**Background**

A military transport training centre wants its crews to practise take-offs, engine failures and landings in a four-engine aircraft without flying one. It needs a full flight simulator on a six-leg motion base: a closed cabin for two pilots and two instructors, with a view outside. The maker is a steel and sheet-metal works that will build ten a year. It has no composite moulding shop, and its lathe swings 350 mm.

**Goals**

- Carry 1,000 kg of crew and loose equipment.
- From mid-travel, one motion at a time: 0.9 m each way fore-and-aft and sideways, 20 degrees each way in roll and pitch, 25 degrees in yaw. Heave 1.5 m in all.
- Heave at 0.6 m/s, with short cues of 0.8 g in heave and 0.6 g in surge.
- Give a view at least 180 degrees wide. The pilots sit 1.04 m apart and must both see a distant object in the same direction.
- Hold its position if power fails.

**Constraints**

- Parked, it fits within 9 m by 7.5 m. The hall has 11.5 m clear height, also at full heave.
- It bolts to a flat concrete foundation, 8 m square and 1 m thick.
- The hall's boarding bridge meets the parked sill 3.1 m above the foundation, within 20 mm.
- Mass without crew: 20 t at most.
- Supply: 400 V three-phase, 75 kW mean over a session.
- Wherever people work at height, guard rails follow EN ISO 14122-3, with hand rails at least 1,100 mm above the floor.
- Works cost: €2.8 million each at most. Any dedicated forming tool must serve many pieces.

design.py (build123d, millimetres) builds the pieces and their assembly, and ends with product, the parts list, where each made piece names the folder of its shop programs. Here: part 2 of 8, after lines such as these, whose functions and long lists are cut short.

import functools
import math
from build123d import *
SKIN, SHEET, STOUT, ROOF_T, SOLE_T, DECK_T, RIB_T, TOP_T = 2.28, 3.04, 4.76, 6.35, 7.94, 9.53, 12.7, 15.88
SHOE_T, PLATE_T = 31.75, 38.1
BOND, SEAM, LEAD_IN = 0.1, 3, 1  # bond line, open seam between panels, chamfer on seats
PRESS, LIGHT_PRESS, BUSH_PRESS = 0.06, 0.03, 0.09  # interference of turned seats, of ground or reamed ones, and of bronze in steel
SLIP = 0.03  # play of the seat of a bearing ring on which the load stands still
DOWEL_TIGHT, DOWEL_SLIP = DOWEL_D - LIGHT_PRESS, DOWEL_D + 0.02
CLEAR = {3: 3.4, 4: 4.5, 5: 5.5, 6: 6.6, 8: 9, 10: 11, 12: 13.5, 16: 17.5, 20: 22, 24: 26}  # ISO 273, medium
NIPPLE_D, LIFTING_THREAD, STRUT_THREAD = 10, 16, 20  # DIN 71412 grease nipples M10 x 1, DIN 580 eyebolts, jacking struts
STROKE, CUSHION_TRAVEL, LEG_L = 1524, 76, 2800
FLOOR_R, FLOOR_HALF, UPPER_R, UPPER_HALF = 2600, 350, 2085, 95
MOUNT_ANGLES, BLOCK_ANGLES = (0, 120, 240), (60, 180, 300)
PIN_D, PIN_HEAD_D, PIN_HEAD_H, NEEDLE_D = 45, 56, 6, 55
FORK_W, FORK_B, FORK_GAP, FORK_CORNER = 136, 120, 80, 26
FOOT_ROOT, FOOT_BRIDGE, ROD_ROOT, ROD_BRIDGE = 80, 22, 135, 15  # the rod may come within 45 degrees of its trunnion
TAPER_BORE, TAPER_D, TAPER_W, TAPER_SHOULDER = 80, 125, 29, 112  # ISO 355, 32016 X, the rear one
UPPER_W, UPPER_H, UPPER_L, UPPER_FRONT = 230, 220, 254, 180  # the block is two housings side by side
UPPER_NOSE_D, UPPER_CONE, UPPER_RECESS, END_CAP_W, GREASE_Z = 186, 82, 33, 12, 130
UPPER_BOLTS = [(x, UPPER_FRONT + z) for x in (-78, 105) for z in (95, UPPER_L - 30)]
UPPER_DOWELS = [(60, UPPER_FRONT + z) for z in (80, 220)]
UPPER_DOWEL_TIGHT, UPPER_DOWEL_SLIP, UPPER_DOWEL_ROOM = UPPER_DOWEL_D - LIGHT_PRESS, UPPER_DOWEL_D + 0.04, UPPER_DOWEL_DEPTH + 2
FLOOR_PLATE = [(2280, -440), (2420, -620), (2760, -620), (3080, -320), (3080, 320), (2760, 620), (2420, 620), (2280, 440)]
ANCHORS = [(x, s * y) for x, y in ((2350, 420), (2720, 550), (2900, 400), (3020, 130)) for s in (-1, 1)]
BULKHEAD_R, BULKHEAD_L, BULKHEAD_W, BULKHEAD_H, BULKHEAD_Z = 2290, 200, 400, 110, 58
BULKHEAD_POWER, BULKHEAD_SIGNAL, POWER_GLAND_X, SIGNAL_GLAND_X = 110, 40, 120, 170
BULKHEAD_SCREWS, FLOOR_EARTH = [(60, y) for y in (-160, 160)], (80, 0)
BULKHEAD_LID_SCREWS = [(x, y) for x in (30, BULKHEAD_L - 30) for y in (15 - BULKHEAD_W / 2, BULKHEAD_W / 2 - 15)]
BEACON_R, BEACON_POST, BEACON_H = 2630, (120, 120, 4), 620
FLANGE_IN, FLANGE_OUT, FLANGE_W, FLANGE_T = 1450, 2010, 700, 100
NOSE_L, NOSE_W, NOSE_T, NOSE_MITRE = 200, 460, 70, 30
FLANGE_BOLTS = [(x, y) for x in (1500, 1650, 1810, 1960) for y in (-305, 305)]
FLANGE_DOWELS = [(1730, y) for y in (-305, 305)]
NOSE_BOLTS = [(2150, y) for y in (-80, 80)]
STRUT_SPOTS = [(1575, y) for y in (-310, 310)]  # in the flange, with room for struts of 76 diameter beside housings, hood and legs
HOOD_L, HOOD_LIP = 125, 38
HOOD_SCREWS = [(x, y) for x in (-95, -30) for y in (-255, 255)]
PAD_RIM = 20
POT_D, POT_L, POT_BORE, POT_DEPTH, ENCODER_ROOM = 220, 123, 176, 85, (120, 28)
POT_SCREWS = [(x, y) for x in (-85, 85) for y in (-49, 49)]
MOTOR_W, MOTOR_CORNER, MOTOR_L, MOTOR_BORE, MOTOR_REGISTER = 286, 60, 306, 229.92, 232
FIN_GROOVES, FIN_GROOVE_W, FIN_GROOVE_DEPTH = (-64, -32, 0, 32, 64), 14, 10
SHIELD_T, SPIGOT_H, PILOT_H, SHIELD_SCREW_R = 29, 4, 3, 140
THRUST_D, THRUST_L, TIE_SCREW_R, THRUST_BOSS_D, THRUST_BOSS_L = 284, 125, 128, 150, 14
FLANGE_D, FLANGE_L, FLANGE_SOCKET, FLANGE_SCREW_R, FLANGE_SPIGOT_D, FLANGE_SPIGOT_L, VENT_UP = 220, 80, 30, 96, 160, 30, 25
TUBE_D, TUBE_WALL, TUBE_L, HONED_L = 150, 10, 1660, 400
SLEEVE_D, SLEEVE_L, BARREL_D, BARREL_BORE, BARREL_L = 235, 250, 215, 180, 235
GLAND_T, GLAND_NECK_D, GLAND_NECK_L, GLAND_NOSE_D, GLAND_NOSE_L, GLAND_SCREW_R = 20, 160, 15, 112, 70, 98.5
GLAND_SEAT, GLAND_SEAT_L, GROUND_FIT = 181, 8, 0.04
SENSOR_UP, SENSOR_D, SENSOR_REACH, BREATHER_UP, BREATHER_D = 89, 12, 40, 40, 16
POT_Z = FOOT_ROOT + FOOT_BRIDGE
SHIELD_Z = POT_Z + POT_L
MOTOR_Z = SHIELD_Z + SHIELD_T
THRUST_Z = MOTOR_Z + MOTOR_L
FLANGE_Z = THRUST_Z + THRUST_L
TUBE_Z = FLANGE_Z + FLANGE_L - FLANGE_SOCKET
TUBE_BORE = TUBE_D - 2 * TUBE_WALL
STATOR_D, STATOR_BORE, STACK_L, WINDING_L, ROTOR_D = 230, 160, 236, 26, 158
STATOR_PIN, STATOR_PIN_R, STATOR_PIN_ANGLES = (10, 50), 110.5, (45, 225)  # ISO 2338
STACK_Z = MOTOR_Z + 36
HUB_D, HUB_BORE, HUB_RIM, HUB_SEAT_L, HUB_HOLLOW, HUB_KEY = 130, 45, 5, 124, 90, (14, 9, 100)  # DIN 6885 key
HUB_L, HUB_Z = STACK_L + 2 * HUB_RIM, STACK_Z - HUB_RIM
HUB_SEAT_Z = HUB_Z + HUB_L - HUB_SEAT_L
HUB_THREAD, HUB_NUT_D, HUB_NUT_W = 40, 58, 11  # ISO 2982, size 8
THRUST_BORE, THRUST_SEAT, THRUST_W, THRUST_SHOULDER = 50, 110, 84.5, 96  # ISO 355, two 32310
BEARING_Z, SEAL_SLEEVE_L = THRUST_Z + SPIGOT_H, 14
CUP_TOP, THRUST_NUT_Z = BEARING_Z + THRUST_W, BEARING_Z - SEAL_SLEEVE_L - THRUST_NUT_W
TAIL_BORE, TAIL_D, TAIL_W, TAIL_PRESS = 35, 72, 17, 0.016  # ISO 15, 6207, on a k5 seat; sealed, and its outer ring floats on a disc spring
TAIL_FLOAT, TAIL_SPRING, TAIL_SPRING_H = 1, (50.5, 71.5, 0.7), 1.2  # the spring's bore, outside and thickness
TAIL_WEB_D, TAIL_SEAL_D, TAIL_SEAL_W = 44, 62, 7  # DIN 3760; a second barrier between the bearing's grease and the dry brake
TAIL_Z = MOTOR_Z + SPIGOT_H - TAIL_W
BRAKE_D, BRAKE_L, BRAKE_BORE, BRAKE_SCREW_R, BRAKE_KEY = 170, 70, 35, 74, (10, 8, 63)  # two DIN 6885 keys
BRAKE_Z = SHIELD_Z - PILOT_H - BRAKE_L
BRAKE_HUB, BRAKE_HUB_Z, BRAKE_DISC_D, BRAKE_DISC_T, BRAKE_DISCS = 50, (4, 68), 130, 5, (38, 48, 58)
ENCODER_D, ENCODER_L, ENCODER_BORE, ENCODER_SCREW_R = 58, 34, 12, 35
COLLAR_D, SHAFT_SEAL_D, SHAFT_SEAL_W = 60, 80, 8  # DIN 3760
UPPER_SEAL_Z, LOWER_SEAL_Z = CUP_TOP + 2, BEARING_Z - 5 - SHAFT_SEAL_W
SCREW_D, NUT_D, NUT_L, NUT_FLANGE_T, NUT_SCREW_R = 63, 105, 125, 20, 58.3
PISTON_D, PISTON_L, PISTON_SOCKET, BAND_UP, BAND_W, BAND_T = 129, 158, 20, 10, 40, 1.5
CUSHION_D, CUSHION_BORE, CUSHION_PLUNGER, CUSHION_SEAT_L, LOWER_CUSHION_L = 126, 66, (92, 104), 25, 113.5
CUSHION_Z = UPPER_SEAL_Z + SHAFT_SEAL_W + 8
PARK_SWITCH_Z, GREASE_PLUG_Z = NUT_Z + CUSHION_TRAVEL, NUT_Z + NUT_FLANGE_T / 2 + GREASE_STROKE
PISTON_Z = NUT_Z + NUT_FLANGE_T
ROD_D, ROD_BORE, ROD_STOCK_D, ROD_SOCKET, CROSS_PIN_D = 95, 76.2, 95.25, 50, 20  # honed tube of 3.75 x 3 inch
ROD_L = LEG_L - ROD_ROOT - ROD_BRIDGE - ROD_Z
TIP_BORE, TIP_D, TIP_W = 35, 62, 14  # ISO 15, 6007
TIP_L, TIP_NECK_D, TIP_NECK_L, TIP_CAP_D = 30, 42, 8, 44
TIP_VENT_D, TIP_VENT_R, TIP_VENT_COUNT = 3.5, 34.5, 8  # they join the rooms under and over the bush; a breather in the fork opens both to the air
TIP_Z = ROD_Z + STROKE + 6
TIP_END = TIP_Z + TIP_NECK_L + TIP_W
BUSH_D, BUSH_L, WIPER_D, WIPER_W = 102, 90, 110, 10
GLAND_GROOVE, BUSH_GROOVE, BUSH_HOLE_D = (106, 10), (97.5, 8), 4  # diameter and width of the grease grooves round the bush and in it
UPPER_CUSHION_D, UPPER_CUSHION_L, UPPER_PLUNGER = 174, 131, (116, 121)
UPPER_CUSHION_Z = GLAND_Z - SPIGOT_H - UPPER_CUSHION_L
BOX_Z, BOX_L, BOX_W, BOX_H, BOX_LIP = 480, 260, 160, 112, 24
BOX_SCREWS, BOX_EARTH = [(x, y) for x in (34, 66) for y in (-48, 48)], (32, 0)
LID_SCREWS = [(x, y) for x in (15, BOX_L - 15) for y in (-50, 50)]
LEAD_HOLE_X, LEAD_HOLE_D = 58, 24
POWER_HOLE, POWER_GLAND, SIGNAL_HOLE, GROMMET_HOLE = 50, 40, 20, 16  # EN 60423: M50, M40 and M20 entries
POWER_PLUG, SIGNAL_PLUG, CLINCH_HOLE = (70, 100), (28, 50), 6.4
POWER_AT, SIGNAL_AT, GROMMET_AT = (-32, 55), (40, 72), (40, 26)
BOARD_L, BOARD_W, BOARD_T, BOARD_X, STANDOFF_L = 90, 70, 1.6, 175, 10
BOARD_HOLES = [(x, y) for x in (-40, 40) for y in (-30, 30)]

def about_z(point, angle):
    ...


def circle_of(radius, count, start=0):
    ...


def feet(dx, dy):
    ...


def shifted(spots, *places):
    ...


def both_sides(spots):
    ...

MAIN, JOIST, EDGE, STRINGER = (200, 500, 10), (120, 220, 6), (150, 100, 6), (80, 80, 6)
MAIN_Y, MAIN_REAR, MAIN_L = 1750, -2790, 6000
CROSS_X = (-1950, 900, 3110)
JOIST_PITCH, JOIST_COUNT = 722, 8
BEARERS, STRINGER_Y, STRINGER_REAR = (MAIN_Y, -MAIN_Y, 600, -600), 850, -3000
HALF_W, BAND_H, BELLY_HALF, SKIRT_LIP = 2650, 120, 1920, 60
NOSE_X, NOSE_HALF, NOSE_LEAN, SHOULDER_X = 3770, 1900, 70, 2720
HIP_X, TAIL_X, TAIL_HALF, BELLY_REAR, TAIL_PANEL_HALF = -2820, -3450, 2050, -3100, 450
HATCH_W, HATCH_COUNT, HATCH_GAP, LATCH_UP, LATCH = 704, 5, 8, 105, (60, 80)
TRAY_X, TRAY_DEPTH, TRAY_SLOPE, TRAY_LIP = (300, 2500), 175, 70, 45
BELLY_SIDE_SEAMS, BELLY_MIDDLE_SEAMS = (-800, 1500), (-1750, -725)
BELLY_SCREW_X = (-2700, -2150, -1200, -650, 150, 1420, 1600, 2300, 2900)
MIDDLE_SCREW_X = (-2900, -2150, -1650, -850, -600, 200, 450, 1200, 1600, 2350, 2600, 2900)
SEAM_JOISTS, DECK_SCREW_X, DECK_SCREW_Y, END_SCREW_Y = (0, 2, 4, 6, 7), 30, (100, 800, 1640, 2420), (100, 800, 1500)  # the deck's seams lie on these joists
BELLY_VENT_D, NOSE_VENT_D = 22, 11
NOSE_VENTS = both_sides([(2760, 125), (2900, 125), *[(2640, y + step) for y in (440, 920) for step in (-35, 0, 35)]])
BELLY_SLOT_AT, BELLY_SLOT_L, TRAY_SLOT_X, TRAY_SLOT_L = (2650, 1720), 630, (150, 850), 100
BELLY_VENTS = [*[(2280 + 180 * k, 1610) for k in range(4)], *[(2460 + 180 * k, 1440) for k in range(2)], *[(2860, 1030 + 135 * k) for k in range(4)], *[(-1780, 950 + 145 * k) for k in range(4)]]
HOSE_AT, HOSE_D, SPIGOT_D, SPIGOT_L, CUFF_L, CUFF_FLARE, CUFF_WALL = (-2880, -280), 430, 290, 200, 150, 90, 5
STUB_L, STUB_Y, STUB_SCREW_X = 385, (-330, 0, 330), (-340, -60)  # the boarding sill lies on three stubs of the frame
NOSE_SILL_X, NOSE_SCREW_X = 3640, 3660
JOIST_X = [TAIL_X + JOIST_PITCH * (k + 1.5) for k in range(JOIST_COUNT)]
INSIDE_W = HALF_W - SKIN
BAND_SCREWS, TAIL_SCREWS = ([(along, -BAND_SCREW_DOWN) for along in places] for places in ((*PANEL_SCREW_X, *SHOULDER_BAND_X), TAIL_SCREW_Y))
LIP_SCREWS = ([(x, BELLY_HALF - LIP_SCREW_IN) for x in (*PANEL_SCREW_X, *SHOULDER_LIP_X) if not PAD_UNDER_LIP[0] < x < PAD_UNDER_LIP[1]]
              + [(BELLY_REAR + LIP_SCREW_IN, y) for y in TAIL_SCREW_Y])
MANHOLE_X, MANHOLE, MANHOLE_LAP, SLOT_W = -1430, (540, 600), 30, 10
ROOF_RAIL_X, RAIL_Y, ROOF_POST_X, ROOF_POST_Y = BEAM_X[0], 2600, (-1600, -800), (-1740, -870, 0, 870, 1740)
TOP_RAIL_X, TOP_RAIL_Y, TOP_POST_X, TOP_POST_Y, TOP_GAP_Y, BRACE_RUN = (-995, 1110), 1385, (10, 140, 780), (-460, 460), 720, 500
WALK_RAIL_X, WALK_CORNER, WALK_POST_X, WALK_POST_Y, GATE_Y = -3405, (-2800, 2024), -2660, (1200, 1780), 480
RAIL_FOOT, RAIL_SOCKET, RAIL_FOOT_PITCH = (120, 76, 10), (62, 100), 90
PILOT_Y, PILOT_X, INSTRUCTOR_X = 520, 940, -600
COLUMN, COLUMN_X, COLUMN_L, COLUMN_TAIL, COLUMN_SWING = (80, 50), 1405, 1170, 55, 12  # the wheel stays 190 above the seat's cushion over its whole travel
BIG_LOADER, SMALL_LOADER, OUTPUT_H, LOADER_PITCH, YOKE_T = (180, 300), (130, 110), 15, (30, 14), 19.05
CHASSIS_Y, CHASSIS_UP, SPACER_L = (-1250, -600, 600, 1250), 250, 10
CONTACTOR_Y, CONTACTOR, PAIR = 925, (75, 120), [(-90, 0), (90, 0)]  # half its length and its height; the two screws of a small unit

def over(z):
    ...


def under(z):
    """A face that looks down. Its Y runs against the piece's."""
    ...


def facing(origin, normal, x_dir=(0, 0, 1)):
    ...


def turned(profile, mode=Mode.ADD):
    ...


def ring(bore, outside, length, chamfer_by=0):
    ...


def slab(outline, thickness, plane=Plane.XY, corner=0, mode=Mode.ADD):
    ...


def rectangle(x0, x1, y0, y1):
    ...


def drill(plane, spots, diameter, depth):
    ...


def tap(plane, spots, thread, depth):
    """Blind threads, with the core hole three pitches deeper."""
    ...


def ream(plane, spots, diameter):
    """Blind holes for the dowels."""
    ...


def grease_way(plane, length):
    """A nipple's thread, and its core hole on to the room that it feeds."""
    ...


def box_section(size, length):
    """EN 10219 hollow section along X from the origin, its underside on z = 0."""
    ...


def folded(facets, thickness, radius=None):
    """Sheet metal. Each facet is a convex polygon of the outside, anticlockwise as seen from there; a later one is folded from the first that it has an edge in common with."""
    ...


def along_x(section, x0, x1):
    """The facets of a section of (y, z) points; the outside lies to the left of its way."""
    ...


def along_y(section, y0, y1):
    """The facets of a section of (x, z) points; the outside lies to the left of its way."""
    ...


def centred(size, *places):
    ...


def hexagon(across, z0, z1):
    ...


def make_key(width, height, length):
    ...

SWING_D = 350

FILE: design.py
HOUSING_BOLTS, HOUSING_DOWELS = ([(UPPER_R - z, side * (UPPER_HALF + x)) for side in (-1, 1) for x, z in spots] for spots in (UPPER_BOLTS, UPPER_DOWELS))
HOOD_R = UPPER_R - UPPER_FRONT - UPPER_L


def make_end_cap():
    """It keeps the grease in an upper housing; its face is z = 0."""
    with BuildPart() as cap:
        turned([(0, 0), (TAPER_D, 0), (TAPER_D, -END_CAP_W), (TAPER_D - 5, -END_CAP_W), (TAPER_D - 5, -2), (0, -2)])
    return cap.part


def make_block_flange():
    with BuildPart() as flange:
        slab(rectangle(FLANGE_IN, FLANGE_OUT, -FLANGE_W / 2, FLANGE_W / 2), FLANGE_T)
        drill(over(FLANGE_T), FLANGE_BOLTS, CLEAR[20], FLANGE_T)
        ream(over(FLANGE_T), FLANGE_DOWELS, DOWEL_TIGHT)
        tap(under(0), HOUSING_BOLTS, 16, 36)
        tap(under(0), STRUT_SPOTS, STRUT_THREAD, 30)
        drill(under(0), HOUSING_DOWELS, UPPER_DOWEL_SLIP, UPPER_DOWEL_ROOM)
        tap(under(0), [(HOOD_R + x, y) for x, y in HOOD_SCREWS], 8, 16)
    return flange.part


def make_block_nose():
    tip = NOSE_W / 2 - NOSE_L * math.tan(math.radians(NOSE_MITRE))
    with BuildPart() as nose:
        slab([(0, -NOSE_W / 2), (NOSE_L, -tip), (NOSE_L, tip), (0, NOSE_W / 2)], NOSE_T)
        drill(over(NOSE_T), [(x - FLANGE_OUT, y) for x, y in NOSE_BOLTS], CLEAR[20], NOSE_T)
    return nose.part


def make_nut_hood():
    """Covers the ends of the upper housings; its lips lie on z = 0."""
    w, ease = UPPER_W, 10
    section = [(w + HOOD_LIP, -SHEET), (w, -SHEET), (w, -UPPER_H), (-w, -UPPER_H), (-w, -SHEET), (-w - HOOD_LIP, -SHEET)]
    floor = along_x(section[2:4], -HOOD_L - ease, -1)[0]
    lip, side, _, other_side, other_lip = along_x(section, -HOOD_L, -1)
    back = [(-HOOD_L - ease, y, z) for y, z in ((w - ease, -UPPER_H), (ease - w, -UPPER_H), (ease - w, -1), (w - ease, -1))]
    with BuildPart() as hood:
        folded([floor, side, other_side, back, lip, other_lip], SHEET)
        drill(over(0), HOOD_SCREWS, CLEAR[8], SHEET)
    return hood.part


PIN = [(0, -PIN_HEAD_H), (PIN_HEAD_D, -PIN_HEAD_H, LEAD_IN), (PIN_HEAD_D, 0), (PIN_D - 0.02, 0), (PIN_D - 0.02, FORK_W, LEAD_IN), (0, FORK_W)]
PIN_CAP, TIP_CAP = (ring(CLEAR[12], d, PIN_HEAD_H, 0.5) for d in (PIN_HEAD_D, TIP_CAP_D))


def make_joint_pin():
    with BuildPart() as pin:
        turned(PIN)
        tap(over(FORK_W), [(0, 0)], 12, 24)
    return pin.part


def make_turned(profile):
    """A cap or a sleeve."""
    with BuildPart() as part:
        turned(profile)
    return part.part


def fork(root, length):
    """Two cheeks round a pin along Y through the origin; the bridge lies toward +Z."""
    with BuildSketch(Plane.XZ, mode=Mode.PRIVATE) as side:
        Circle(FORK_B / 2)
        Rectangle(FORK_B, length, align=(Align.CENTER, Align.MIN))
        Circle(PIN_D / 2, mode=Mode.SUBTRACT)
    extrude(side.sketch, FORK_W / 2, both=True)
    slab(rectangle(-FORK_GAP / 2, FORK_GAP / 2, -FORK_B, root), FORK_B, Plane.YZ.offset(-FORK_B / 2), FORK_CORNER, Mode.SUBTRACT)


def make_foot_fork():
    with BuildPart() as foot:
        fork(FOOT_ROOT, POT_Z)
    return foot.part


ROD_FORK_L = ROD_ROOT + ROD_BRIDGE + ROD_SOCKET
ROD_FORK = [(0, -FORK_B / 2), (2 * FORK_W, -FORK_B / 2), (2 * FORK_W, ROD_FORK_L), (ROD_D + 0.04, ROD_FORK_L, LEAD_IN), (ROD_D + 0.04, ROD_FORK_L - ROD_SOCKET), (0, ROD_FORK_L - ROD_SOCKET)]


def make_rod_fork():
    with BuildPart() as rod_fork:
        fork(ROD_ROOT, ROD_FORK_L)
        turned(ROD_FORK, Mode.INTERSECT)
        drill(facing((FORK_B / 2, 0, ROD_FORK_L - ROD_SOCKET / 2), (1, 0, 0)), [(0, 0)], CROSS_PIN_D - LIGHT_PRESS, FORK_B)
        drill(under(ROD_ROOT), [(0, 0)], BREATHER_D, ROD_BRIDGE)
    return rod_fork.part


# ================================================================ floor mounts
def make_floor_plate():
    with BuildPart() as plate:
        slab([(x - FLOOR_R, y) for x, y in FLOOR_PLATE], PLATE_T, corner=30)
        drill(over(PLATE_T), [(x - FLOOR_R, y) for x, y in ANCHORS], CLEAR[24], PLATE_T)
        tap(over(PLATE_T), [(BULKHEAD_R - FLOOR_R + x, y) for x, y in (*BULKHEAD_SCREWS, FLOOR_EARTH)], 8, 16)
    return plate.part


def make_anchor():
    """A stud in the foundation, with its washer and nut. What lies in the concrete is not drawn."""
    with BuildPart() as anchor:
        turned([(0, -PLATE_T), (24, -PLATE_T), (24, 0), (44, 0), (44, 4), (24, 4), (24, 36, 2), (0, 36)])
        slab(**hexagon(36, 4, 25.5))
    return anchor.part


BULKHEAD_SIDES = [Plane((0, side * BULKHEAD_W / 2, BULKHEAD_Z), (1, 0, 0), (0, side, 0)) for side in (-1, 1)]
BULKHEAD_BACK = facing((BULKHEAD_L, 0, 40), (1, 0, 0))


def make_bulkhead():
    """The junction box of two legs: sockets for the hall's cables in its inner wall, and glands that grip the legs' cables in its sides."""
    half, top, e = BULKHEAD_W / 2, BULKHEAD_H - SKIN, 6
    section = [(half - BOX_LIP, top), (half, top), (half, 0), (-half, 0), (-half, top), (BOX_LIP - half, top)]
    lip, side, _, other_side, other_lip = along_x(section, e, BULKHEAD_L - e)
    back, _, front = along_y([(BULKHEAD_L, top - 0.2), (BULKHEAD_L, 0), (0, 0), (0, top - 0.2)], e - half, half - e)
    with BuildPart() as bulkhead:
        folded([along_x(section[2:4], 0, BULKHEAD_L)[0], front, back, side, other_side, lip, other_lip], SKIN)
        drill(over(SKIN), BULKHEAD_SCREWS, CLEAR[8], SKIN)
        drill(over(SKIN), [FLOOR_EARTH], 36, SKIN)
        drill(over(top), BULKHEAD_LID_SCREWS, CLINCH_HOLE, SKIN)
        drill(BULKHEAD_BACK, [(0, 0)], GROMMET_HOLE, SKIN)
        for y, hole, x, gland in ((BULKHEAD_POWER, POWER_HOLE, POWER_GLAND_X, POWER_GLAND), (BULKHEAD_SIGNAL, SIGNAL_HOLE, SIGNAL_GLAND_X, SIGNAL_HOLE)):
            drill(facing((0, 0, BULKHEAD_Z), (-1, 0, 0)), [(0, -y), (0, y)], hole + 0.4, SKIN)
            for wall in BULKHEAD_SIDES:
                drill(wall, [(x, 0)], gland + 0.4, SKIN)
    return bulkhead.part


def make_bulkhead_lid():
    with BuildPart() as lid:
        slab(rectangle(0, BULKHEAD_L, -BULKHEAD_W / 2, BULKHEAD_W / 2), SKIN, corner=4)
        drill(over(SKIN), BULKHEAD_LID_SCREWS, CLEAR[5], SKIN)
    return lid.part


def make_beacon_post():
    with BuildPart() as post:
        box_section(BEACON_POST, BEACON_H)
        drill(over(BEACON_POST[1]), [(40, 0)], CLEAR[16], BEACON_POST[2])
    return post.part


def make_beacon_cap():
    half = BEACON_POST[0] / 2
    with BuildPart() as cap:
        slab(rectangle(-half, half, -half, half), DECK_T, corner=8)
        drill(over(DECK_T), [(0, 0)], 20, DECK_T)
    return cap.part


def make_beacon():
    with BuildPart() as beacon:
        turned([(0, -12), (20, -12), (20, 0), (80, 0), (80, 15), (72, 15), (68, 70, 10), (0, 70)])
    return beacon.part


# ================================================================ leg
FOOT_POT = [(0, 0), (POT_D, 0, LEAD_IN), (POT_D, POT_L, LEAD_IN), (POT_BORE, POT_L, LEAD_IN), (POT_BORE, POT_L - POT_DEPTH), (ENCODER_ROOM[0], POT_L - POT_DEPTH),
            (ENCODER_ROOM[0], POT_L - POT_DEPTH - ENCODER_ROOM[1]), (0, POT_L - POT_DEPTH - ENCODER_ROOM[1])]
POT_LEAD_UP = 26


def make_foot_pot():
    with BuildPart() as pot:
        turned(FOOT_POT)
        drill(over(POT_L), POT_SCREWS, CLEAR[12], POT_L)
        drill(facing((POT_D / 2, 0, POT_LEAD_UP), (1, 0, 0)), [(0, 0)], CLEAR[12], POT_D / 2)
    return pot.part


def motor_outline():
    a, b = MOTOR_W / 2, MOTOR_W / 2 - MOTOR_CORNER
    return [tuple(about_z(p, 90 * k))[:2] for k in range(4) for p in ((a, -b), (a, b))]


def finned_outline():
    """The extruded section: cooling grooves in three sides, and a plain one under the terminal box."""
    a, b, floor, half = MOTOR_W / 2, MOTOR_W / 2 - MOTOR_CORNER, MOTOR_W / 2 - FIN_GROOVE_DEPTH, FIN_GROOVE_W / 2
    grooves = [p for y in FIN_GROOVES for p in ((a, y - half), (floor, y - half + 2), (floor, y + half - 2), (a, y + half))]
    return [tuple(about_z(p, 90 * k))[:2] for k in range(4) for p in ((a, -b), *(grooves if k else ()), (a, b))]


MOTOR_SWING = math.ceil(2 * math.hypot(*motor_outline()[0]))
SHIELD_SCREWS, TIE_SCREWS = circle_of(SHIELD_SCREW_R, 4, 45), circle_of(TIE_SCREW_R, 4, 45)
BRAKE_SCREWS, ENCODER_SCREWS = circle_of(BRAKE_SCREW_R, 6, 30), circle_of(ENCODER_SCREW_R, 2, 90)
FLANGE_SCREWS, GLAND_SCREWS, NUT_SCREWS = circle_of(FLANGE_SCREW_R, 8, 22.5), circle_of(GLAND_SCREW_R, 12, 15), circle_of(NUT_SCREW_R, 12, 15)
TAIL_SHIELD = [(TAIL_SEAL_D, -PILOT_H, 0.5), (POT_BORE - 0.1, -PILOT_H, LEAD_IN), (POT_BORE - 0.1, 0), (SWING_D, 0), (SWING_D, SHIELD_T), (MOTOR_REGISTER - 0.1, SHIELD_T),
               (MOTOR_REGISTER - 0.1, SHIELD_T + SPIGOT_H, LEAD_IN), (TAIL_D + SLIP, SHIELD_T + SPIGOT_H, LEAD_IN), (TAIL_D + SLIP, TAIL_Z - SHIELD_Z - TAIL_FLOAT),
               (TAIL_WEB_D, TAIL_Z - SHIELD_Z - TAIL_FLOAT), (TAIL_WEB_D, TAIL_SEAL_W), (TAIL_SEAL_D, TAIL_SEAL_W)]


def make_tail_shield():
    with BuildPart() as shield:
        slab(motor_outline(), PILOT_H + SHIELD_T + SPIGOT_H, over(-PILOT_H))
        turned(TAIL_SHIELD, Mode.INTERSECT)
        drill(over(SHIELD_T), SHIELD_SCREWS, CLEAR[12], SHIELD_T)
        drill(over(SHIELD_T + SPIGOT_H), POT_SCREWS, 12, SHIELD_T + SPIGOT_H)
        tap(under(-PILOT_H), BRAKE_SCREWS, 8, 16)
    return shield.part


def make_tail_spring():
    bore, outside, thickness = TAIL_SPRING
    with BuildPart() as spring:
        turned([(bore, 0), (outside, TAIL_SPRING_H - thickness), (outside, TAIL_SPRING_H), (bore, thickness)])
    return spring.part


MOTOR_HOUSING = [(MOTOR_REGISTER, 0, 0.5), (SWING_D, 0), (SWING_D, MOTOR_L), (MOTOR_REGISTER, MOTOR_L, 0.5), (MOTOR_REGISTER, MOTOR_L - 6), (MOTOR_BORE, MOTOR_L - 6), (MOTOR_BORE, 6), (MOTOR_REGISTER, 6)]

STATOR_PINS = [facing(about_z((STATOR_PIN_R + STATOR_PIN[1], 0, STACK_Z + STACK_L / 2), a), about_z((1, 0, 0), a)) for a in STATOR_PIN_ANGLES]


def make_motor_housing():
    seat = facing((MOTOR_W / 2, 0, BOX_Z - MOTOR_Z), (1, 0, 0))
    with BuildPart() as housing:
        slab(finned_outline(), MOTOR_L)
        turned(MOTOR_HOUSING, Mode.INTERSECT)
        tap(under(0), SHIELD_SCREWS, 12, 30)
        tap(over(MOTOR_L), TIE_SCREWS, 12, 40)
        for plane in STATOR_PINS:
            drill(Plane(Pos(0, 0, -MOTOR_Z) * plane.location), [(0, 0)], STATOR_PIN[0] - LIGHT_PRESS, STATOR_PIN[1])
        tap(seat, [*BOX_SCREWS, BOX_EARTH], 6, 14)
        drill(seat, [(LEAD_HOLE_X, 0)], LEAD_HOLE_D, MOTOR_W / 2)
    return housing.part


THRUST_HOUSING = [(SHAFT_SEAL_D, -THRUST_BOSS_L, 0.5), (THRUST_BOSS_D, -THRUST_BOSS_L, LEAD_IN), (THRUST_BOSS_D, -SPIGOT_H), (MOTOR_REGISTER - 0.1, -SPIGOT_H, LEAD_IN), (MOTOR_REGISTER - 0.1, 0),
                  (THRUST_D, 0, LEAD_IN), (THRUST_D, THRUST_L, 3), (FLANGE_SPIGOT_D, THRUST_L, LEAD_IN), (FLANGE_SPIGOT_D, THRUST_L - FLANGE_SPIGOT_L - 0.5),
                  (THRUST_SEAT, THRUST_L - FLANGE_SPIGOT_L - 0.5, LEAD_IN),
                  *[(d, z - THRUST_Z) for d, z in ((THRUST_SEAT, BEARING_Z), (THRUST_SHOULDER, BEARING_Z), (THRUST_SHOULDER, BEARING_Z - 3), (COLLAR_D + 8, BEARING_Z - 3),
                                                   (COLLAR_D + 8, LOWER_SEAL_Z + SHAFT_SEAL_W), (SHAFT_SEAL_D, LOWER_SEAL_Z + SHAFT_SEAL_W))]]
THRUST_GREASE = facing((0, THRUST_D / 2, BEARING_Z + THRUST_W / 2 - THRUST_Z), (0, 1, 0))
SEAL_SLEEVE = ring(THRUST_BORE + SLIP, COLLAR_D, SEAL_SLEEVE_L, 0.5)


def make_thrust_housing():
    with BuildPart() as housing:
        turned(THRUST_HOUSING)
        drill(over(THRUST_L), TIE_SCREWS, CLEAR[12], THRUST_L)
        tap(over(THRUST_L), FLANGE_SCREWS, 12, 26)
        tap(facing((-THRUST_D / 2, 0, THRUST_L / 2), (-1, 0, 0)), [(0, 0)], LIFTING_THREAD, 28)
        grease_way(THRUST_GREASE, THRUST_D / 2)
    return housing.part


FLANGE_VENT = facing((0, FLANGE_D / 2, VENT_UP), (0, 1, 0))


def tube_flange_profile(spigot=FLANGE_SPIGOT_D - GROUND_FIT):
    """Its pilot clamps the thrust cups, and its floor carries the lower cushion."""
    pilot, seal, floor = (z - FLANGE_Z for z in (CUP_TOP, UPPER_SEAL_Z, CUSHION_Z))
    seat = CUSHION_D - PRESS
    return [(THRUST_SHOULDER, pilot), (THRUST_SEAT - 1, pilot, LEAD_IN), (THRUST_SEAT - 1, -FLANGE_SPIGOT_L), (spigot, -FLANGE_SPIGOT_L, LEAD_IN + (spigot - FLANGE_SPIGOT_D) / 2), (spigot, 0),
            (FLANGE_D, 0, LEAD_IN), (FLANGE_D, FLANGE_L, 2), (TUBE_D + 0.3, FLANGE_L, LEAD_IN), (TUBE_D + 0.3, FLANGE_L - FLANGE_SOCKET), (TUBE_BORE + 1, FLANGE_L - FLANGE_SOCKET),
            (TUBE_BORE + 1, floor + CUSHION_SEAT_L + 5), (seat, floor + CUSHION_SEAT_L), (seat, floor), (CUSHION_BORE, floor), (CUSHION_BORE, seal + SHAFT_SEAL_W),
            (SHAFT_SEAL_D, seal + SHAFT_SEAL_W), (SHAFT_SEAL_D, seal, 0.5), (THRUST_SHOULDER, seal)]


def make_tube_flange():
    with BuildPart() as flange:
        turned(tube_flange_profile())
        drill(over(FLANGE_L), FLANGE_SCREWS, CLEAR[12], FLANGE_L)
        drill(FLANGE_VENT, [(0, 0)], BREATHER_D, 16)
        drill(FLANGE_VENT, [(0, 0)], BREATHER_D - 1.5, FLANGE_D / 2)
    return flange.part


def make_lower_cushion():
    """An oil buffer round the screw, whose steel body is the seat of the parked leg. Its plunger ring is drawn pressed in; it springs out by its travel as the leg leaves"""
    with BuildPart() as cushion:
        turned(ring(CUSHION_BORE, CUSHION_D, LOWER_CUSHION_L, LEAD_IN))
        for d in CUSHION_PLUNGER:
            turned([(d, z + LOWER_CUSHION_L - 2) for d, z in ring(d - 1, d + 1, 2)], Mode.SUBTRACT)
    return cushion.part


def make_upper_cushion():
    """An oil buffer on the gland's nose. The piston runs into its mouth, and ends the stroke on its steel shoulder. Its plunger ring is drawn pressed in"""
    mouth, seat, shoulder = TUBE_BORE + 2, GLAND_NOSE_D - PRESS, PISTON_Z + PISTON_L + STROKE - UPPER_CUSHION_Z
    with BuildPart() as cushion:
        turned([(mouth, 0, LEAD_IN), (UPPER_CUSHION_D, 0, LEAD_IN), (UPPER_CUSHION_D, UPPER_CUSHION_L, LEAD_IN), (seat, UPPER_CUSHION_L, LEAD_IN), (seat, shoulder), (mouth, shoulder)])
        for d in UPPER_PLUNGER:
            turned([(d, z + shoulder) for d, z in ring(d - 1, d + 1, 2)], Mode.SUBTRACT)
    return cushion.part


TUBE_MOUTH = [(TUBE_BORE + 1, TUBE_L), (TUBE_BORE + 0.1, TUBE_L - 5), (TUBE_BORE + 0.1, TUBE_L - HONED_L), (TUBE_BORE, TUBE_L - HONED_L - 20)]  # honed again where the sleeve's weld draws it in
PARK_SWITCH_SEAT, GREASE_PLUG_SEAT = facing((TUBE_D / 2, 0, PARK_SWITCH_Z - TUBE_Z), (1, 0, 0)), facing((-TUBE_D / 2, 0, GREASE_PLUG_Z - TUBE_Z), (-1, 0, 0))


def make_tube():
    with BuildPart() as tube:
        turned([(TUBE_BORE, 0), (TUBE_D, 0), (TUBE_D, TUBE_L), *TUBE_MOUTH])
        drill(PARK_SWITCH_SEAT, [(0, 0)], SENSOR_D, TUBE_D / 2)
        drill(GREASE_PLUG_SEAT, [(0, 0)], BREATHER_D, TUBE_D / 2)
    return tube.part


HEAD_SLEEVE = [(TUBE_D + 0.3, 0, LEAD_IN), (SLEEVE_D - 45, 0), (SLEEVE_D - 40, 15), (SLEEVE_D, 15, 5), (SLEEVE_D, SLEEVE_L, 3), (BARREL_BORE - 0.1, SLEEVE_L),
               (BARREL_BORE - 0.1, SLEEVE_L + SPIGOT_H, LEAD_IN), (TUBE_D + 0.3, SLEEVE_L + SPIGOT_H, LEAD_IN)]
CUSHION_BARREL = [(BARREL_BORE, 0, LEAD_IN), (BARREL_D, 0, LEAD_IN), (BARREL_D, BARREL_L, LEAD_IN), (GLAND_SEAT, BARREL_L, 0.5), (GLAND_SEAT, BARREL_L - GLAND_SEAT_L), (BARREL_BORE, BARREL_L - GLAND_SEAT_L)]


def make_head_sleeve():
    with BuildPart() as sleeve:
        turned(HEAD_SLEEVE)
        tap(facing((-SLEEVE_D / 2, 0, SLEEVE_L / 2), (-1, 0, 0)), [(0, 0)], LIFTING_THREAD, 28)
    return sleeve.part


def make_cushion_barrel():
    with BuildPart() as barrel:
        turned(CUSHION_BARREL)
        tap(over(BARREL_L), GLAND_SCREWS, 8, 20)
        for height, d in ((SENSOR_UP, SENSOR_D), (BREATHER_UP, BREATHER_D)):
            drill(facing((BARREL_D / 2, 0, height), (1, 0, 0)), [(0, 0)], d, BARREL_D / 2)
    return barrel.part


GLAND_TOP = GLAND_T + GLAND_NECK_L
GLAND = [(BUSH_D, -GLAND_NOSE_L, 0.5), (GLAND_NOSE_D, -GLAND_NOSE_L, LEAD_IN), (GLAND_NOSE_D, -SPIGOT_H), (GLAND_SEAT - GROUND_FIT, -SPIGOT_H, LEAD_IN), (GLAND_SEAT - GROUND_FIT, 0), (BARREL_D, 0, LEAD_IN),
         (BARREL_D, GLAND_T, 2), (GLAND_NECK_D, GLAND_T), (GLAND_NECK_D, GLAND_TOP, 4), (WIPER_D, GLAND_TOP, 0.5), (WIPER_D, GLAND_TOP - WIPER_W), (ROD_D + 2, GLAND_TOP - WIPER_W),
         (ROD_D + 2, BUSH_L - GLAND_NOSE_L), (BUSH_D, BUSH_L - GLAND_NOSE_L)]
GLAND_GREASE, BUSH_GREASE_Z = facing((BARREL_D / 2, 0, GLAND_T / 2), (1, 0, 0)), GLAND_NOSE_L + GLAND_T / 2
GUIDE_BUSH = ring(ROD_D + 0.25, BUSH_D + BUSH_PRESS, BUSH_L, 0.8)  # the bore closes by the press


def grease_groove(size, middle):
    with Locations((0, 0, middle)):
        Cylinder(size[0] / 2, size[1], mode=Mode.SUBTRACT)


def make_gland():
    with BuildPart() as gland:
        turned(GLAND)
        drill(over(GLAND_T), GLAND_SCREWS, CLEAR[8], GLAND_T)
        grease_groove(GLAND_GROOVE, GLAND_T / 2)
        grease_way(GLAND_GREASE, BARREL_D / 2)
    return gland.part


def make_guide_bush():
    with BuildPart() as bush:
        turned(GUIDE_BUSH)
        grease_groove(BUSH_GROOVE, BUSH_GREASE_Z)
        for x, y in circle_of(BUSH_D, 4, 45):
            drill(facing((x, y, BUSH_GREASE_Z), (x, y, 0)), [(0, 0)], BUSH_HOLE_D, BUSH_D)
    return bush.part


BAND_SEAT = TUBE_BORE - 0.2 - 2 * BAND_T

PISTON = [(NUT_D + 0.1, 0, 0.5), (PISTON_D, 0, 0.5), (PISTON_D, PISTON_L, LEAD_IN), (ROD_D + 0.1, PISTON_L, LEAD_IN), (ROD_D + 0.1, PISTON_L - PISTON_SOCKET),
          (ROD_BORE + 1, PISTON_L - PISTON_SOCKET), (ROD_BORE + 1, NUT_L + 1), (NUT_D + 0.1, NUT_L + 1)]


def make_piston():
    with BuildPart() as piston:
        turned(PISTON)
        turned([(d, BAND_UP + z) for d, z in ring(BAND_SEAT, TUBE_BORE, BAND_W)], Mode.SUBTRACT)
        tap(under(0), NUT_SCREWS, 6, 16)
    return piston.part


def make_rod():
    with BuildPart() as rod:
        turned(ring(ROD_BORE, ROD_D, ROD_L))
        drill(facing((ROD_D / 2, 0, ROD_L - ROD_SOCKET / 2), (1, 0, 0)), [(0, 0)], CROSS_PIN_D, ROD_D)
    return rod.part


TIP_BUSH_Z = TIP_Z + 2  # the bush does not spin: it holds the tip bearing, and slides in the honed rod on the grease that the screw throws
TIP_BUSH = [(TIP_D - LIGHT_PRESS, 0, LEAD_IN), (ROD_BORE - 0.2, 0, LEAD_IN), (ROD_BORE - 0.2, TIP_L, LEAD_IN), (TIP_D - 6, TIP_L, LEAD_IN), (TIP_D - 6, TIP_END - TIP_BUSH_Z), (TIP_D - LIGHT_PRESS, TIP_END - TIP_BUSH_Z)]
ROTOR_HUB = [(HUB_HOLLOW, 0, LEAD_IN), (HUB_D + 10, 0, LEAD_IN), (HUB_D + 10, HUB_RIM), (HUB_D - 0.1, HUB_RIM), (HUB_D - 0.1, HUB_L, LEAD_IN), (HUB_BORE + 0.02, HUB_L, LEAD_IN),
             (HUB_BORE + 0.02, HUB_L - HUB_SEAT_L), (HUB_HOLLOW, HUB_L - HUB_SEAT_L)]
HUB_KEYWAY = HUB_BORE / 2 + 3.8


def make_tip_bush():
    with BuildPart() as bush:
        turned(TIP_BUSH)
        drill(over(TIP_L), circle_of(TIP_VENT_R, TIP_VENT_COUNT), TIP_VENT_D, TIP_L)
    return bush.part


def make_rotor_hub():
    with BuildPart() as hub:
        turned(ROTOR_HUB)
        slab(rectangle(0, HUB_KEYWAY, -HUB_KEY[0] / 2, HUB_KEY[0] / 2), HUB_L, mode=Mode.SUBTRACT)
    return hub.part


HUB_KEY_AT = (HUB_BORE / 2 - 5.5, 0, HUB_SEAT_Z + HUB_SEAT_L / 2)
BRAKE_KEYS = [Rot(0, 0, a) * Pos(BRAKE_BORE / 2 - 5, 0, BRAKE_Z + sum(BRAKE_HUB_Z) / 2) for a in (0, 180)]


def make_ball_screw():
    """Bought with its ends machined; the origin is the leg's lower pin."""
    steps = [(ENCODER_BORE - 0.04, BRAKE_Z - 26, BRAKE_Z + 2), (BRAKE_BORE, BRAKE_Z + 2, TAIL_Z - 2), (TAIL_BORE + TAIL_PRESS, TAIL_Z - 2, TAIL_Z + TAIL_W), (HUB_THREAD - 1, TAIL_Z + TAIL_W, HUB_SEAT_Z - 16),
             (HUB_THREAD, HUB_SEAT_Z - 16, HUB_SEAT_Z + 2), (HUB_BORE, HUB_SEAT_Z + 2, HUB_Z + HUB_L), (THRUST_BORE - 1, HUB_Z + HUB_L, THRUST_NUT_Z - 4),
             (THRUST_BORE, THRUST_NUT_Z - 4, CUP_TOP), (COLLAR_D, CUP_TOP, CUSHION_Z + 2), (SCREW_D, CUSHION_Z + 2, TIP_Z), (TIP_NECK_D, TIP_Z, TIP_Z + TIP_NECK_L), (TIP_BORE, TIP_Z + TIP_NECK_L, TIP_END - 0.5)]
    with BuildPart() as screw:
        turned([(0, steps[0][1]), *[(d, z) for d, z0, z1 in steps for z in (z0, z1)], (0, steps[-1][2])])
        tap(over(steps[-1][2]), [(0, 0)], 12, 24)
        add([Pos(HUB_KEY_AT) * make_key(*HUB_KEY), *[place * make_key(*BRAKE_KEY) for place in BRAKE_KEYS]], mode=Mode.SUBTRACT)
    return screw.part


def make_ball_nut():
    with BuildPart() as nut:
        turned([(SCREW_D + 0.1, 0), (PISTON_D, 0), (PISTON_D, NUT_FLANGE_T), (NUT_D, NUT_FLANGE_T), (NUT_D, NUT_FLANGE_T + NUT_L, LEAD_IN), (SCREW_D + 0.1, NUT_FLANGE_T + NUT_L)])
        drill(under(0), NUT_SCREWS, CLEAR[6], NUT_FLANGE_T)
        drill(under(0), NUT_SCREWS, 10.6, 7)
        drill(facing((-PISTON_D / 2, 0, NUT_FLANGE_T / 2), (-1, 0, 0)), [(0, 0)], NIPPLE_D, 3)  # its flush grease nipple
    return nut.part


def make_stator():
    inner, outer = STATOR_BORE + 6, STATOR_D - 10
    with BuildPart() as stator:
        turned([(inner, -WINDING_L, 5), (outer, -WINDING_L, 5), (outer, 0), (STATOR_D, 0), (STATOR_D, STACK_L), (outer, STACK_L), (outer, STACK_L + WINDING_L, 5), (inner, STACK_L + WINDING_L, 5),
                (inner, STACK_L), (STATOR_BORE, STACK_L), (STATOR_BORE, 0), (inner, 0)])
        for angle in STATOR_PIN_ANGLES:
            slab(rectangle(STATOR_PIN_R - 0.3, STATOR_D, -STATOR_PIN[0] / 2 - 0.05, STATOR_PIN[0] / 2 + 0.05), STACK_L, Plane.XY.rotated((0, 0, angle)), mode=Mode.SUBTRACT)
    return stator.part


def make_brake_body():
    with BuildPart() as body:
        turned([(BRAKE_HUB + 0.2, 0), (BRAKE_D, 0, 2), (BRAKE_D, BRAKE_L), (BRAKE_HUB + 0.2, BRAKE_L)])
        for height in BRAKE_DISCS:
            turned([(d, z + height - 0.2) for d, z in ring(BRAKE_HUB, BRAKE_DISC_D + 2, BRAKE_DISC_T + 0.4)], Mode.SUBTRACT)
        drill(over(BRAKE_L), BRAKE_SCREWS, CLEAR[8], BRAKE_L)
        drill(under(0), ENCODER_SCREWS, 3, 10)
    return body.part


def make_brake_disc():
    """The hub with its three friction discs."""
    keyway = BRAKE_BORE / 2 + 3.3
    with BuildPart() as disc:
        turned([(d, z + BRAKE_HUB_Z[0]) for d, z in ring(BRAKE_BORE, BRAKE_HUB, BRAKE_HUB_Z[1] - BRAKE_HUB_Z[0])])
        for height in BRAKE_DISCS:
            turned([(d, z + height) for d, z in ring(BRAKE_HUB, BRAKE_DISC_D, BRAKE_DISC_T)])
        slab(rectangle(-keyway, keyway, -BRAKE_KEY[0] / 2, BRAKE_KEY[0] / 2), BRAKE_L, mode=Mode.SUBTRACT)
    return disc.part


def make_encoder_body():
    """It hangs from its flange at z = 0."""
    with BuildPart() as body:
        turned([(0, -ENCODER_L), (ENCODER_D, -ENCODER_L, 2), (ENCODER_D, -3), (80, -3), (80, 0), (24.1, 0), (24.1, -28), (0, -28)])
        drill(over(0), ENCODER_SCREWS, CLEAR[3], 3)
    return body.part


def make_threaded_plug(thread, body, length, inside):
    """A proximity switch, a breather or a plug, with its thread toward -z."""
    with BuildPart() as plug:
        turned([(0, -inside), (thread, -inside), (thread, 0), (body, 0), (body, length, 1.5), (0, length)])
    return plug.part


def make_terminal_tray():
    """X runs up the leg, and the floor lies on the motor at z = 0."""
    half, top = BOX_W / 2 - SKIN - 0.5, BOX_H - SKIN
    with BuildPart() as tray:
        section = [(BOX_L - BOX_LIP, top), (BOX_L, top), (BOX_L, 0), (0, 0), (0, top), (BOX_LIP, top)]
        (wall, floor, other_wall), (lip, *_, other_lip) = along_y(section[1:-1], -half, half), along_y(section, 3 - half, half - 3)
        folded([floor, wall, other_wall, lip, other_lip], SKIN)
        drill(over(SKIN), [*BOX_SCREWS, BOX_EARTH], CLEAR[6], SKIN)
        drill(over(SKIN), [(LEAD_HOLE_X, 0)], LEAD_HOLE_D, SKIN)
        drill(over(SKIN), [(BOARD_X + x, y) for x, y in BOARD_HOLES], 4.2, SKIN)
        drill(over(top), LID_SCREWS, CLINCH_HOLE, SKIN)
        for (y, z), hole in ((POWER_AT, POWER_HOLE + 0.4), (SIGNAL_AT, SIGNAL_HOLE + 0.4), (GROMMET_AT, GROMMET_HOLE)):
            drill(facing((0, y, z), (-1, 0, 0)), [(0, 0)], hole, SKIN)
        drill(facing((BOX_L, 0, GROMMET_AT[1]), (1, 0, 0)), [(0, 0)], GROMMET_HOLE, SKIN)
    return tray.part


def make_terminal_cover():
    with BuildPart() as cover:
        side, top, other_side = along_x([(-BOX_W / 2, 0.5), (-BOX_W / 2, BOX_H), (BOX_W / 2, BOX_H), (BOX_W / 2, 0.5)], 0, BOX_L)
        folded([top, side, other_side], SKIN)
        drill(over(BOX_H), LID_SCREWS, CLEAR[5], SKIN)
    return cover.part


def make_board():
    """The bare leg board, and the bare interlock board."""
    with BuildPart() as board:
        slab(rectangle(-BOARD_L / 2, BOARD_L / 2, -BOARD_W / 2, BOARD_W / 2), BOARD_T)
        drill(over(BOARD_T), BOARD_HOLES, 3.2, BOARD_T)
    return board.part


# ================================================================ platform frame
CROSS_L = 2 * MAIN_Y - MAIN[0]
SPINE_X = (CROSS_X[0] + MAIN[0] / 2, CROSS_X[1] - MAIN[0] / 2)
STRINGER_X = ((STRINGER_REAR, CROSS_X[0] - MAIN[0] / 2), SPINE_X, (CROSS_X[1] + MAIN[0] / 2, CROSS_X[2] - MAIN[0] / 2))
JOIST_L = 2 * (INSIDE_W - EDGE[0])
EDGE_X, END_BEAM_L = (HIP_X + 20, SHOULDER_X - 40), 2 * MAIN_Y + 200
REAR_BEAM_X = TAIL_X + SKIN + EDGE[0] / 2
BEARER_L = JOIST_X[0] - JOIST[0] / 2 - REAR_BEAM_X - EDGE[0] / 2
FRONT_BEAM_X = JOIST_X[-1] + JOIST[0] / 2 + BEARER_L + EDGE[0] / 2 - 15
FRONT_BEARER_L = FRONT_BEAM_X - EDGE[0] / 2 - JOIST_X[-1] - JOIST[0] / 2
SIDE_SCREWS = [(x, y) for x in BELLY_SCREW_X for y in (STRINGER_Y + 17, MAIN_Y)]
MIDDLE_SCREWS = [(x, STRINGER_Y - 17) for x in MIDDLE_SCREW_X]
AIR_UNIT_SCREWS = [(x, STRINGER_Y) for x in (-2950, -2200)]
DECK_SCREWS = ([(x + side * DECK_SCREW_X, y) for k, x in enumerate(JOIST_X) for side in ((-1, 1) if k in SEAM_JOISTS else (1,)) for y in DECK_SCREW_Y]
               + [(x, y) for x in (REAR_BEAM_X, FRONT_BEAM_X) for y in END_SCREW_Y])
NOGGIN_L, STUB_X = JOIST_PITCH - JOIST[0], REAR_BEAM_X - EDGE[0] / 2 - STUB_L
LOADER_FEET, LOADER_Y, LOADER_BAY = feet(65, 110), PILOT_Y + COLUMN[1] / 2 + OUTPUT_H + BIG_LOADER[1] / 2, JOIST_X[5] + JOIST[0] / 2

# The bases of the posts, as place and angle
WALK_FEET = [(WALK_RAIL_X, GATE_Y, 90), (WALK_POST_X, RAIL_Y, 0), *[(WALK_RAIL_X, y, 90) for y in WALK_POST_Y]]
TOP_FEET = [(TOP_RAIL_X[0], TOP_RAIL_Y, 0), (TOP_RAIL_X[1], TOP_GAP_Y, 90), *[(x, TOP_RAIL_Y, 0) for x in TOP_POST_X], (TOP_RAIL_X[0], TOP_POST_Y[0], 90)]
RAIL_FOOT_SCREWS = [(-RAIL_FOOT_PITCH / 2, 0), (RAIL_FOOT_PITCH / 2, 0)]


def placed(spots, places):
    """Spots of a piece that stands at each (x, y, angle)."""
    return [tuple(about_z(spot, angle) + (x, y))[:2] for x, y, angle in places for spot in spots]


HATCH_Y, HATCH_SCREW_Y = [HATCH_W * (k - (HATCH_COUNT - 1) / 2) for k in range(HATCH_COUNT)], (-250, 250)
NOSE_SCREWS = [(NOSE_SCREW_X, y + dy) for y in HATCH_Y for dy in HATCH_SCREW_Y]
NOSE_SILL_L, OUTRIGGER_X = HATCH_W * HATCH_COUNT, (CROSS_X[2] + MAIN[0] / 2, NOSE_SILL_X - STRINGER[0] / 2)
CHASSIS_SCREWS = [(0, -232), (0, 232)]  # IEC 60297, 19 inch ears


def beam(size, length, top=(), bottom=(), rail_feet=(), side=(), thread=6):
    """A hollow section with threads through its top and bottom walls and the wall toward +Y, and M10 threads for the bases of rail posts."""
    with BuildPart() as part:
        box_section(size, length)
        if top:
            drill(over(size[1]), top, thread, size[2])
        if bottom:
            drill(over(size[2]), bottom, thread, size[2])
        if side:
            drill(Plane.XZ.offset(size[2] - size[0] / 2), side, thread, size[2])
        if rail_feet:
            drill(over(size[1]), rail_feet, 10, size[2])
    return part.part


def make_main_beam():
    return beam(MAIN, MAIN_L, bottom=[(x - MAIN_REAR, 0) for x in BELLY_SCREW_X])


def make_cross_beam():
    return beam(MAIN, CROSS_L)


def make_front_cross_beam():
    face = Plane((CROSS_L / 2, -MAIN[0] / 2, CHASSIS_UP), (1, 0, 0), (0, -1, 0))
    with BuildPart() as part:
        box_section(MAIN, CROSS_L)
        drill(face, [(y + dy, dz) for y in CHASSIS_Y for dz, dy in CHASSIS_SCREWS], 6, MAIN[2])
        drill(face, [(side * CONTACTOR_Y, z) for side in (1, -1) for z, _ in PAIR], 6, MAIN[2])
        drill(face, BOARD_HOLES, 3, MAIN[2])
    return part.part


def make_spine():
    return beam(MAIN, SPINE_X[1] - SPINE_X[0])


def make_stringer(bay):
    """The holes of port and starboard are both drilled, so that one piece serves on either side."""
    x0, x1 = STRINGER_X[bay]
    holes = [(x - x0, y - STRINGER_Y) for x, y in SIDE_SCREWS + MIDDLE_SCREWS if x0 < x < x1 and y != MAIN_Y]
    return beam(STRINGER, x1 - x0, [(x - x0, 0) for x, _ in AIR_UNIT_SCREWS if x0 < x < x1], sorted(set(both_sides(holes))))


def make_outrigger():
    return beam(STRINGER, OUTRIGGER_X[1] - OUTRIGGER_X[0])


def make_nose_sill():
    """It holds the lower lips of the hatches, and the front edge of the belly."""
    return beam(STRINGER, NOSE_SILL_L, bottom=[(NOSE_SILL_L / 2 + y, NOSE_SILL_X - x) for x, y in NOSE_SCREWS])


def make_joist():
    return beam(JOIST, JOIST_L, both_sides([(JOIST_L / 2 + side * y, DECK_SCREW_X) for y in DECK_SCREW_Y for side in (-1, 1)]))


def make_noggin():
    """Between two joists, under the deck's middle seam."""
    return beam(STRINGER, NOGGIN_L)


def make_rear_noggin():
    return beam(STRINGER, BEARER_L)


def make_loader_bearer():
    """A pitch loader hangs from two of them."""
    with BuildPart() as bearer:
        box_section(STRINGER, NOGGIN_L)
        drill(over(STRINGER[1]), [(COLUMN_X + x - LOADER_BAY, 0) for x, y in LOADER_FEET if y > 0], CLEAR[8], STRINGER[1])
    return bearer.part


def make_sill_stub():
    return beam(STRINGER, STUB_L, [(TAIL_X + x - STUB_X, 0) for x in STUB_SCREW_X])


def make_rear_bearer():
    return beam(JOIST, BEARER_L)


def make_front_bearer():
    return beam(JOIST, FRONT_BEARER_L)


def make_edge_beam():
    """It is turned over for the starboard side, so the threads of the rail's base are in its top and its bottom."""
    rail_feet = [(x - EDGE_X[0], y - INSIDE_W + EDGE[0] / 2) for x, y in placed(RAIL_FOOT_SCREWS, WALK_FEET[1:2])]
    with BuildPart() as part:
        add(beam(EDGE, EDGE_X[1] - EDGE_X[0], rail_feet=rail_feet, side=shifted(BAND_SCREWS, (-EDGE_X[0], EDGE[1] + DECK_T))))
        drill(over(EDGE[2]), rail_feet, 10, EDGE[2])
    return part.part


def make_end_beam():
    rail_feet = [(END_BEAM_L / 2 + y, REAR_BEAM_X - x) for x, y in both_sides(placed(RAIL_FOOT_SCREWS, [foot for foot in WALK_FEET if foot[0] == WALK_RAIL_X]))]
    return beam(EDGE, END_BEAM_L, [(END_BEAM_L / 2 + side * y, 0) for y in END_SCREW_Y for side in (-1, 1)], rail_feet=rail_feet,
                side=[(END_BEAM_L / 2 + side * y, EDGE[1] + DECK_T + z) for y, z in TAIL_SCREWS for side in (-1, 1)])


def pad_outline(rim):
    half, tip = FLANGE_W / 2 + rim, NOSE_W / 2 - NOSE_L * math.tan(math.radians(NOSE_MITRE)) + rim
    port = [(FLANGE_IN - rim, half), (FLANGE_OUT + rim, half), (FLANGE_OUT + NOSE_L + rim, tip)]
    return [(x, -y) for x, y in port] + port[::-1]


def make_pad():
    with BuildPart() as pad:
        slab(pad_outline(PAD_RIM), PLATE_T, corner=20)
        drill(over(PLATE_T), FLANGE_BOLTS + NOSE_BOLTS, 20, PLATE_T)
        drill(over(PLATE_T), FLANGE_DOWELS, DOWEL_SLIP, PLATE_T)
    return pad.part


# ================================================================ belly and deck
BELLY_EDGE = 10  # the sheets end this far inside the skirt's lower edge
BELLY_X = (BELLY_REAR + BELLY_EDGE, NOSE_X - NOSE_LEAN - BELLY_EDGE)


def belly_sheet(x0, x1, y0, y1, screws):
    outline = [(BELLY_X[0], -BELLY_HALF), (BELLY_X[1], -BELLY_HALF), (BELLY_X[1], NOSE_HALF - NOSE_LEAN - 5), (BELLY_X[1] - 125, BELLY_HALF - BELLY_EDGE), (BELLY_X[0], BELLY_HALF - BELLY_EDGE)]
    with BuildPart() as sheet:
        slab(rectangle(x0 + 1, x1 - 1, y0 + 1, y1 - 1), SKIN)
        slab(outline, SKIN, mode=Mode.INTERSECT)
        for angle in BLOCK_ANGLES:
            slab(pad_outline(PAD_RIM + SEAM), SKIN, Plane.XY.rotated((0, 0, angle)), mode=Mode.SUBTRACT)
        drill(over(SKIN), screws + NOSE_SCREWS, CLEAR[6], SKIN)
        drill(over(SKIN), both_sides(LIP_SCREWS), CLEAR[5], SKIN)
        drill(over(SKIN), [HOSE_AT], SPIGOT_D + 6, SKIN)
        drill(over(SKIN), BELLY_VENTS, BELLY_VENT_D, SKIN)
        drill(over(SKIN), NOSE_VENTS, NOSE_VENT_D, SKIN)
        slab(centred((BELLY_SLOT_L, SLOT_W), BELLY_SLOT_AT), SKIN, mode=Mode.SUBTRACT)
    return sheet.part


def make_belly_side(k):
    x = (BELLY_X[0] - 2, *BELLY_SIDE_SEAMS, BELLY_X[1] + 2)
    return belly_sheet(x[k], x[k + 1], STRINGER_Y, BELLY_HALF, SIDE_SCREWS)


def make_belly_middle(k):
    x = (BELLY_X[0] - 2, *BELLY_MIDDLE_SEAMS, *TRAY_X, BELLY_X[1] + 2)
    return belly_sheet(x[k], x[k + 1], -STRINGER_Y, STRINGER_Y, both_sides(MIDDLE_SCREWS))


TRAY_L = (TRAY_X[1] - TRAY_X[0]) / 2
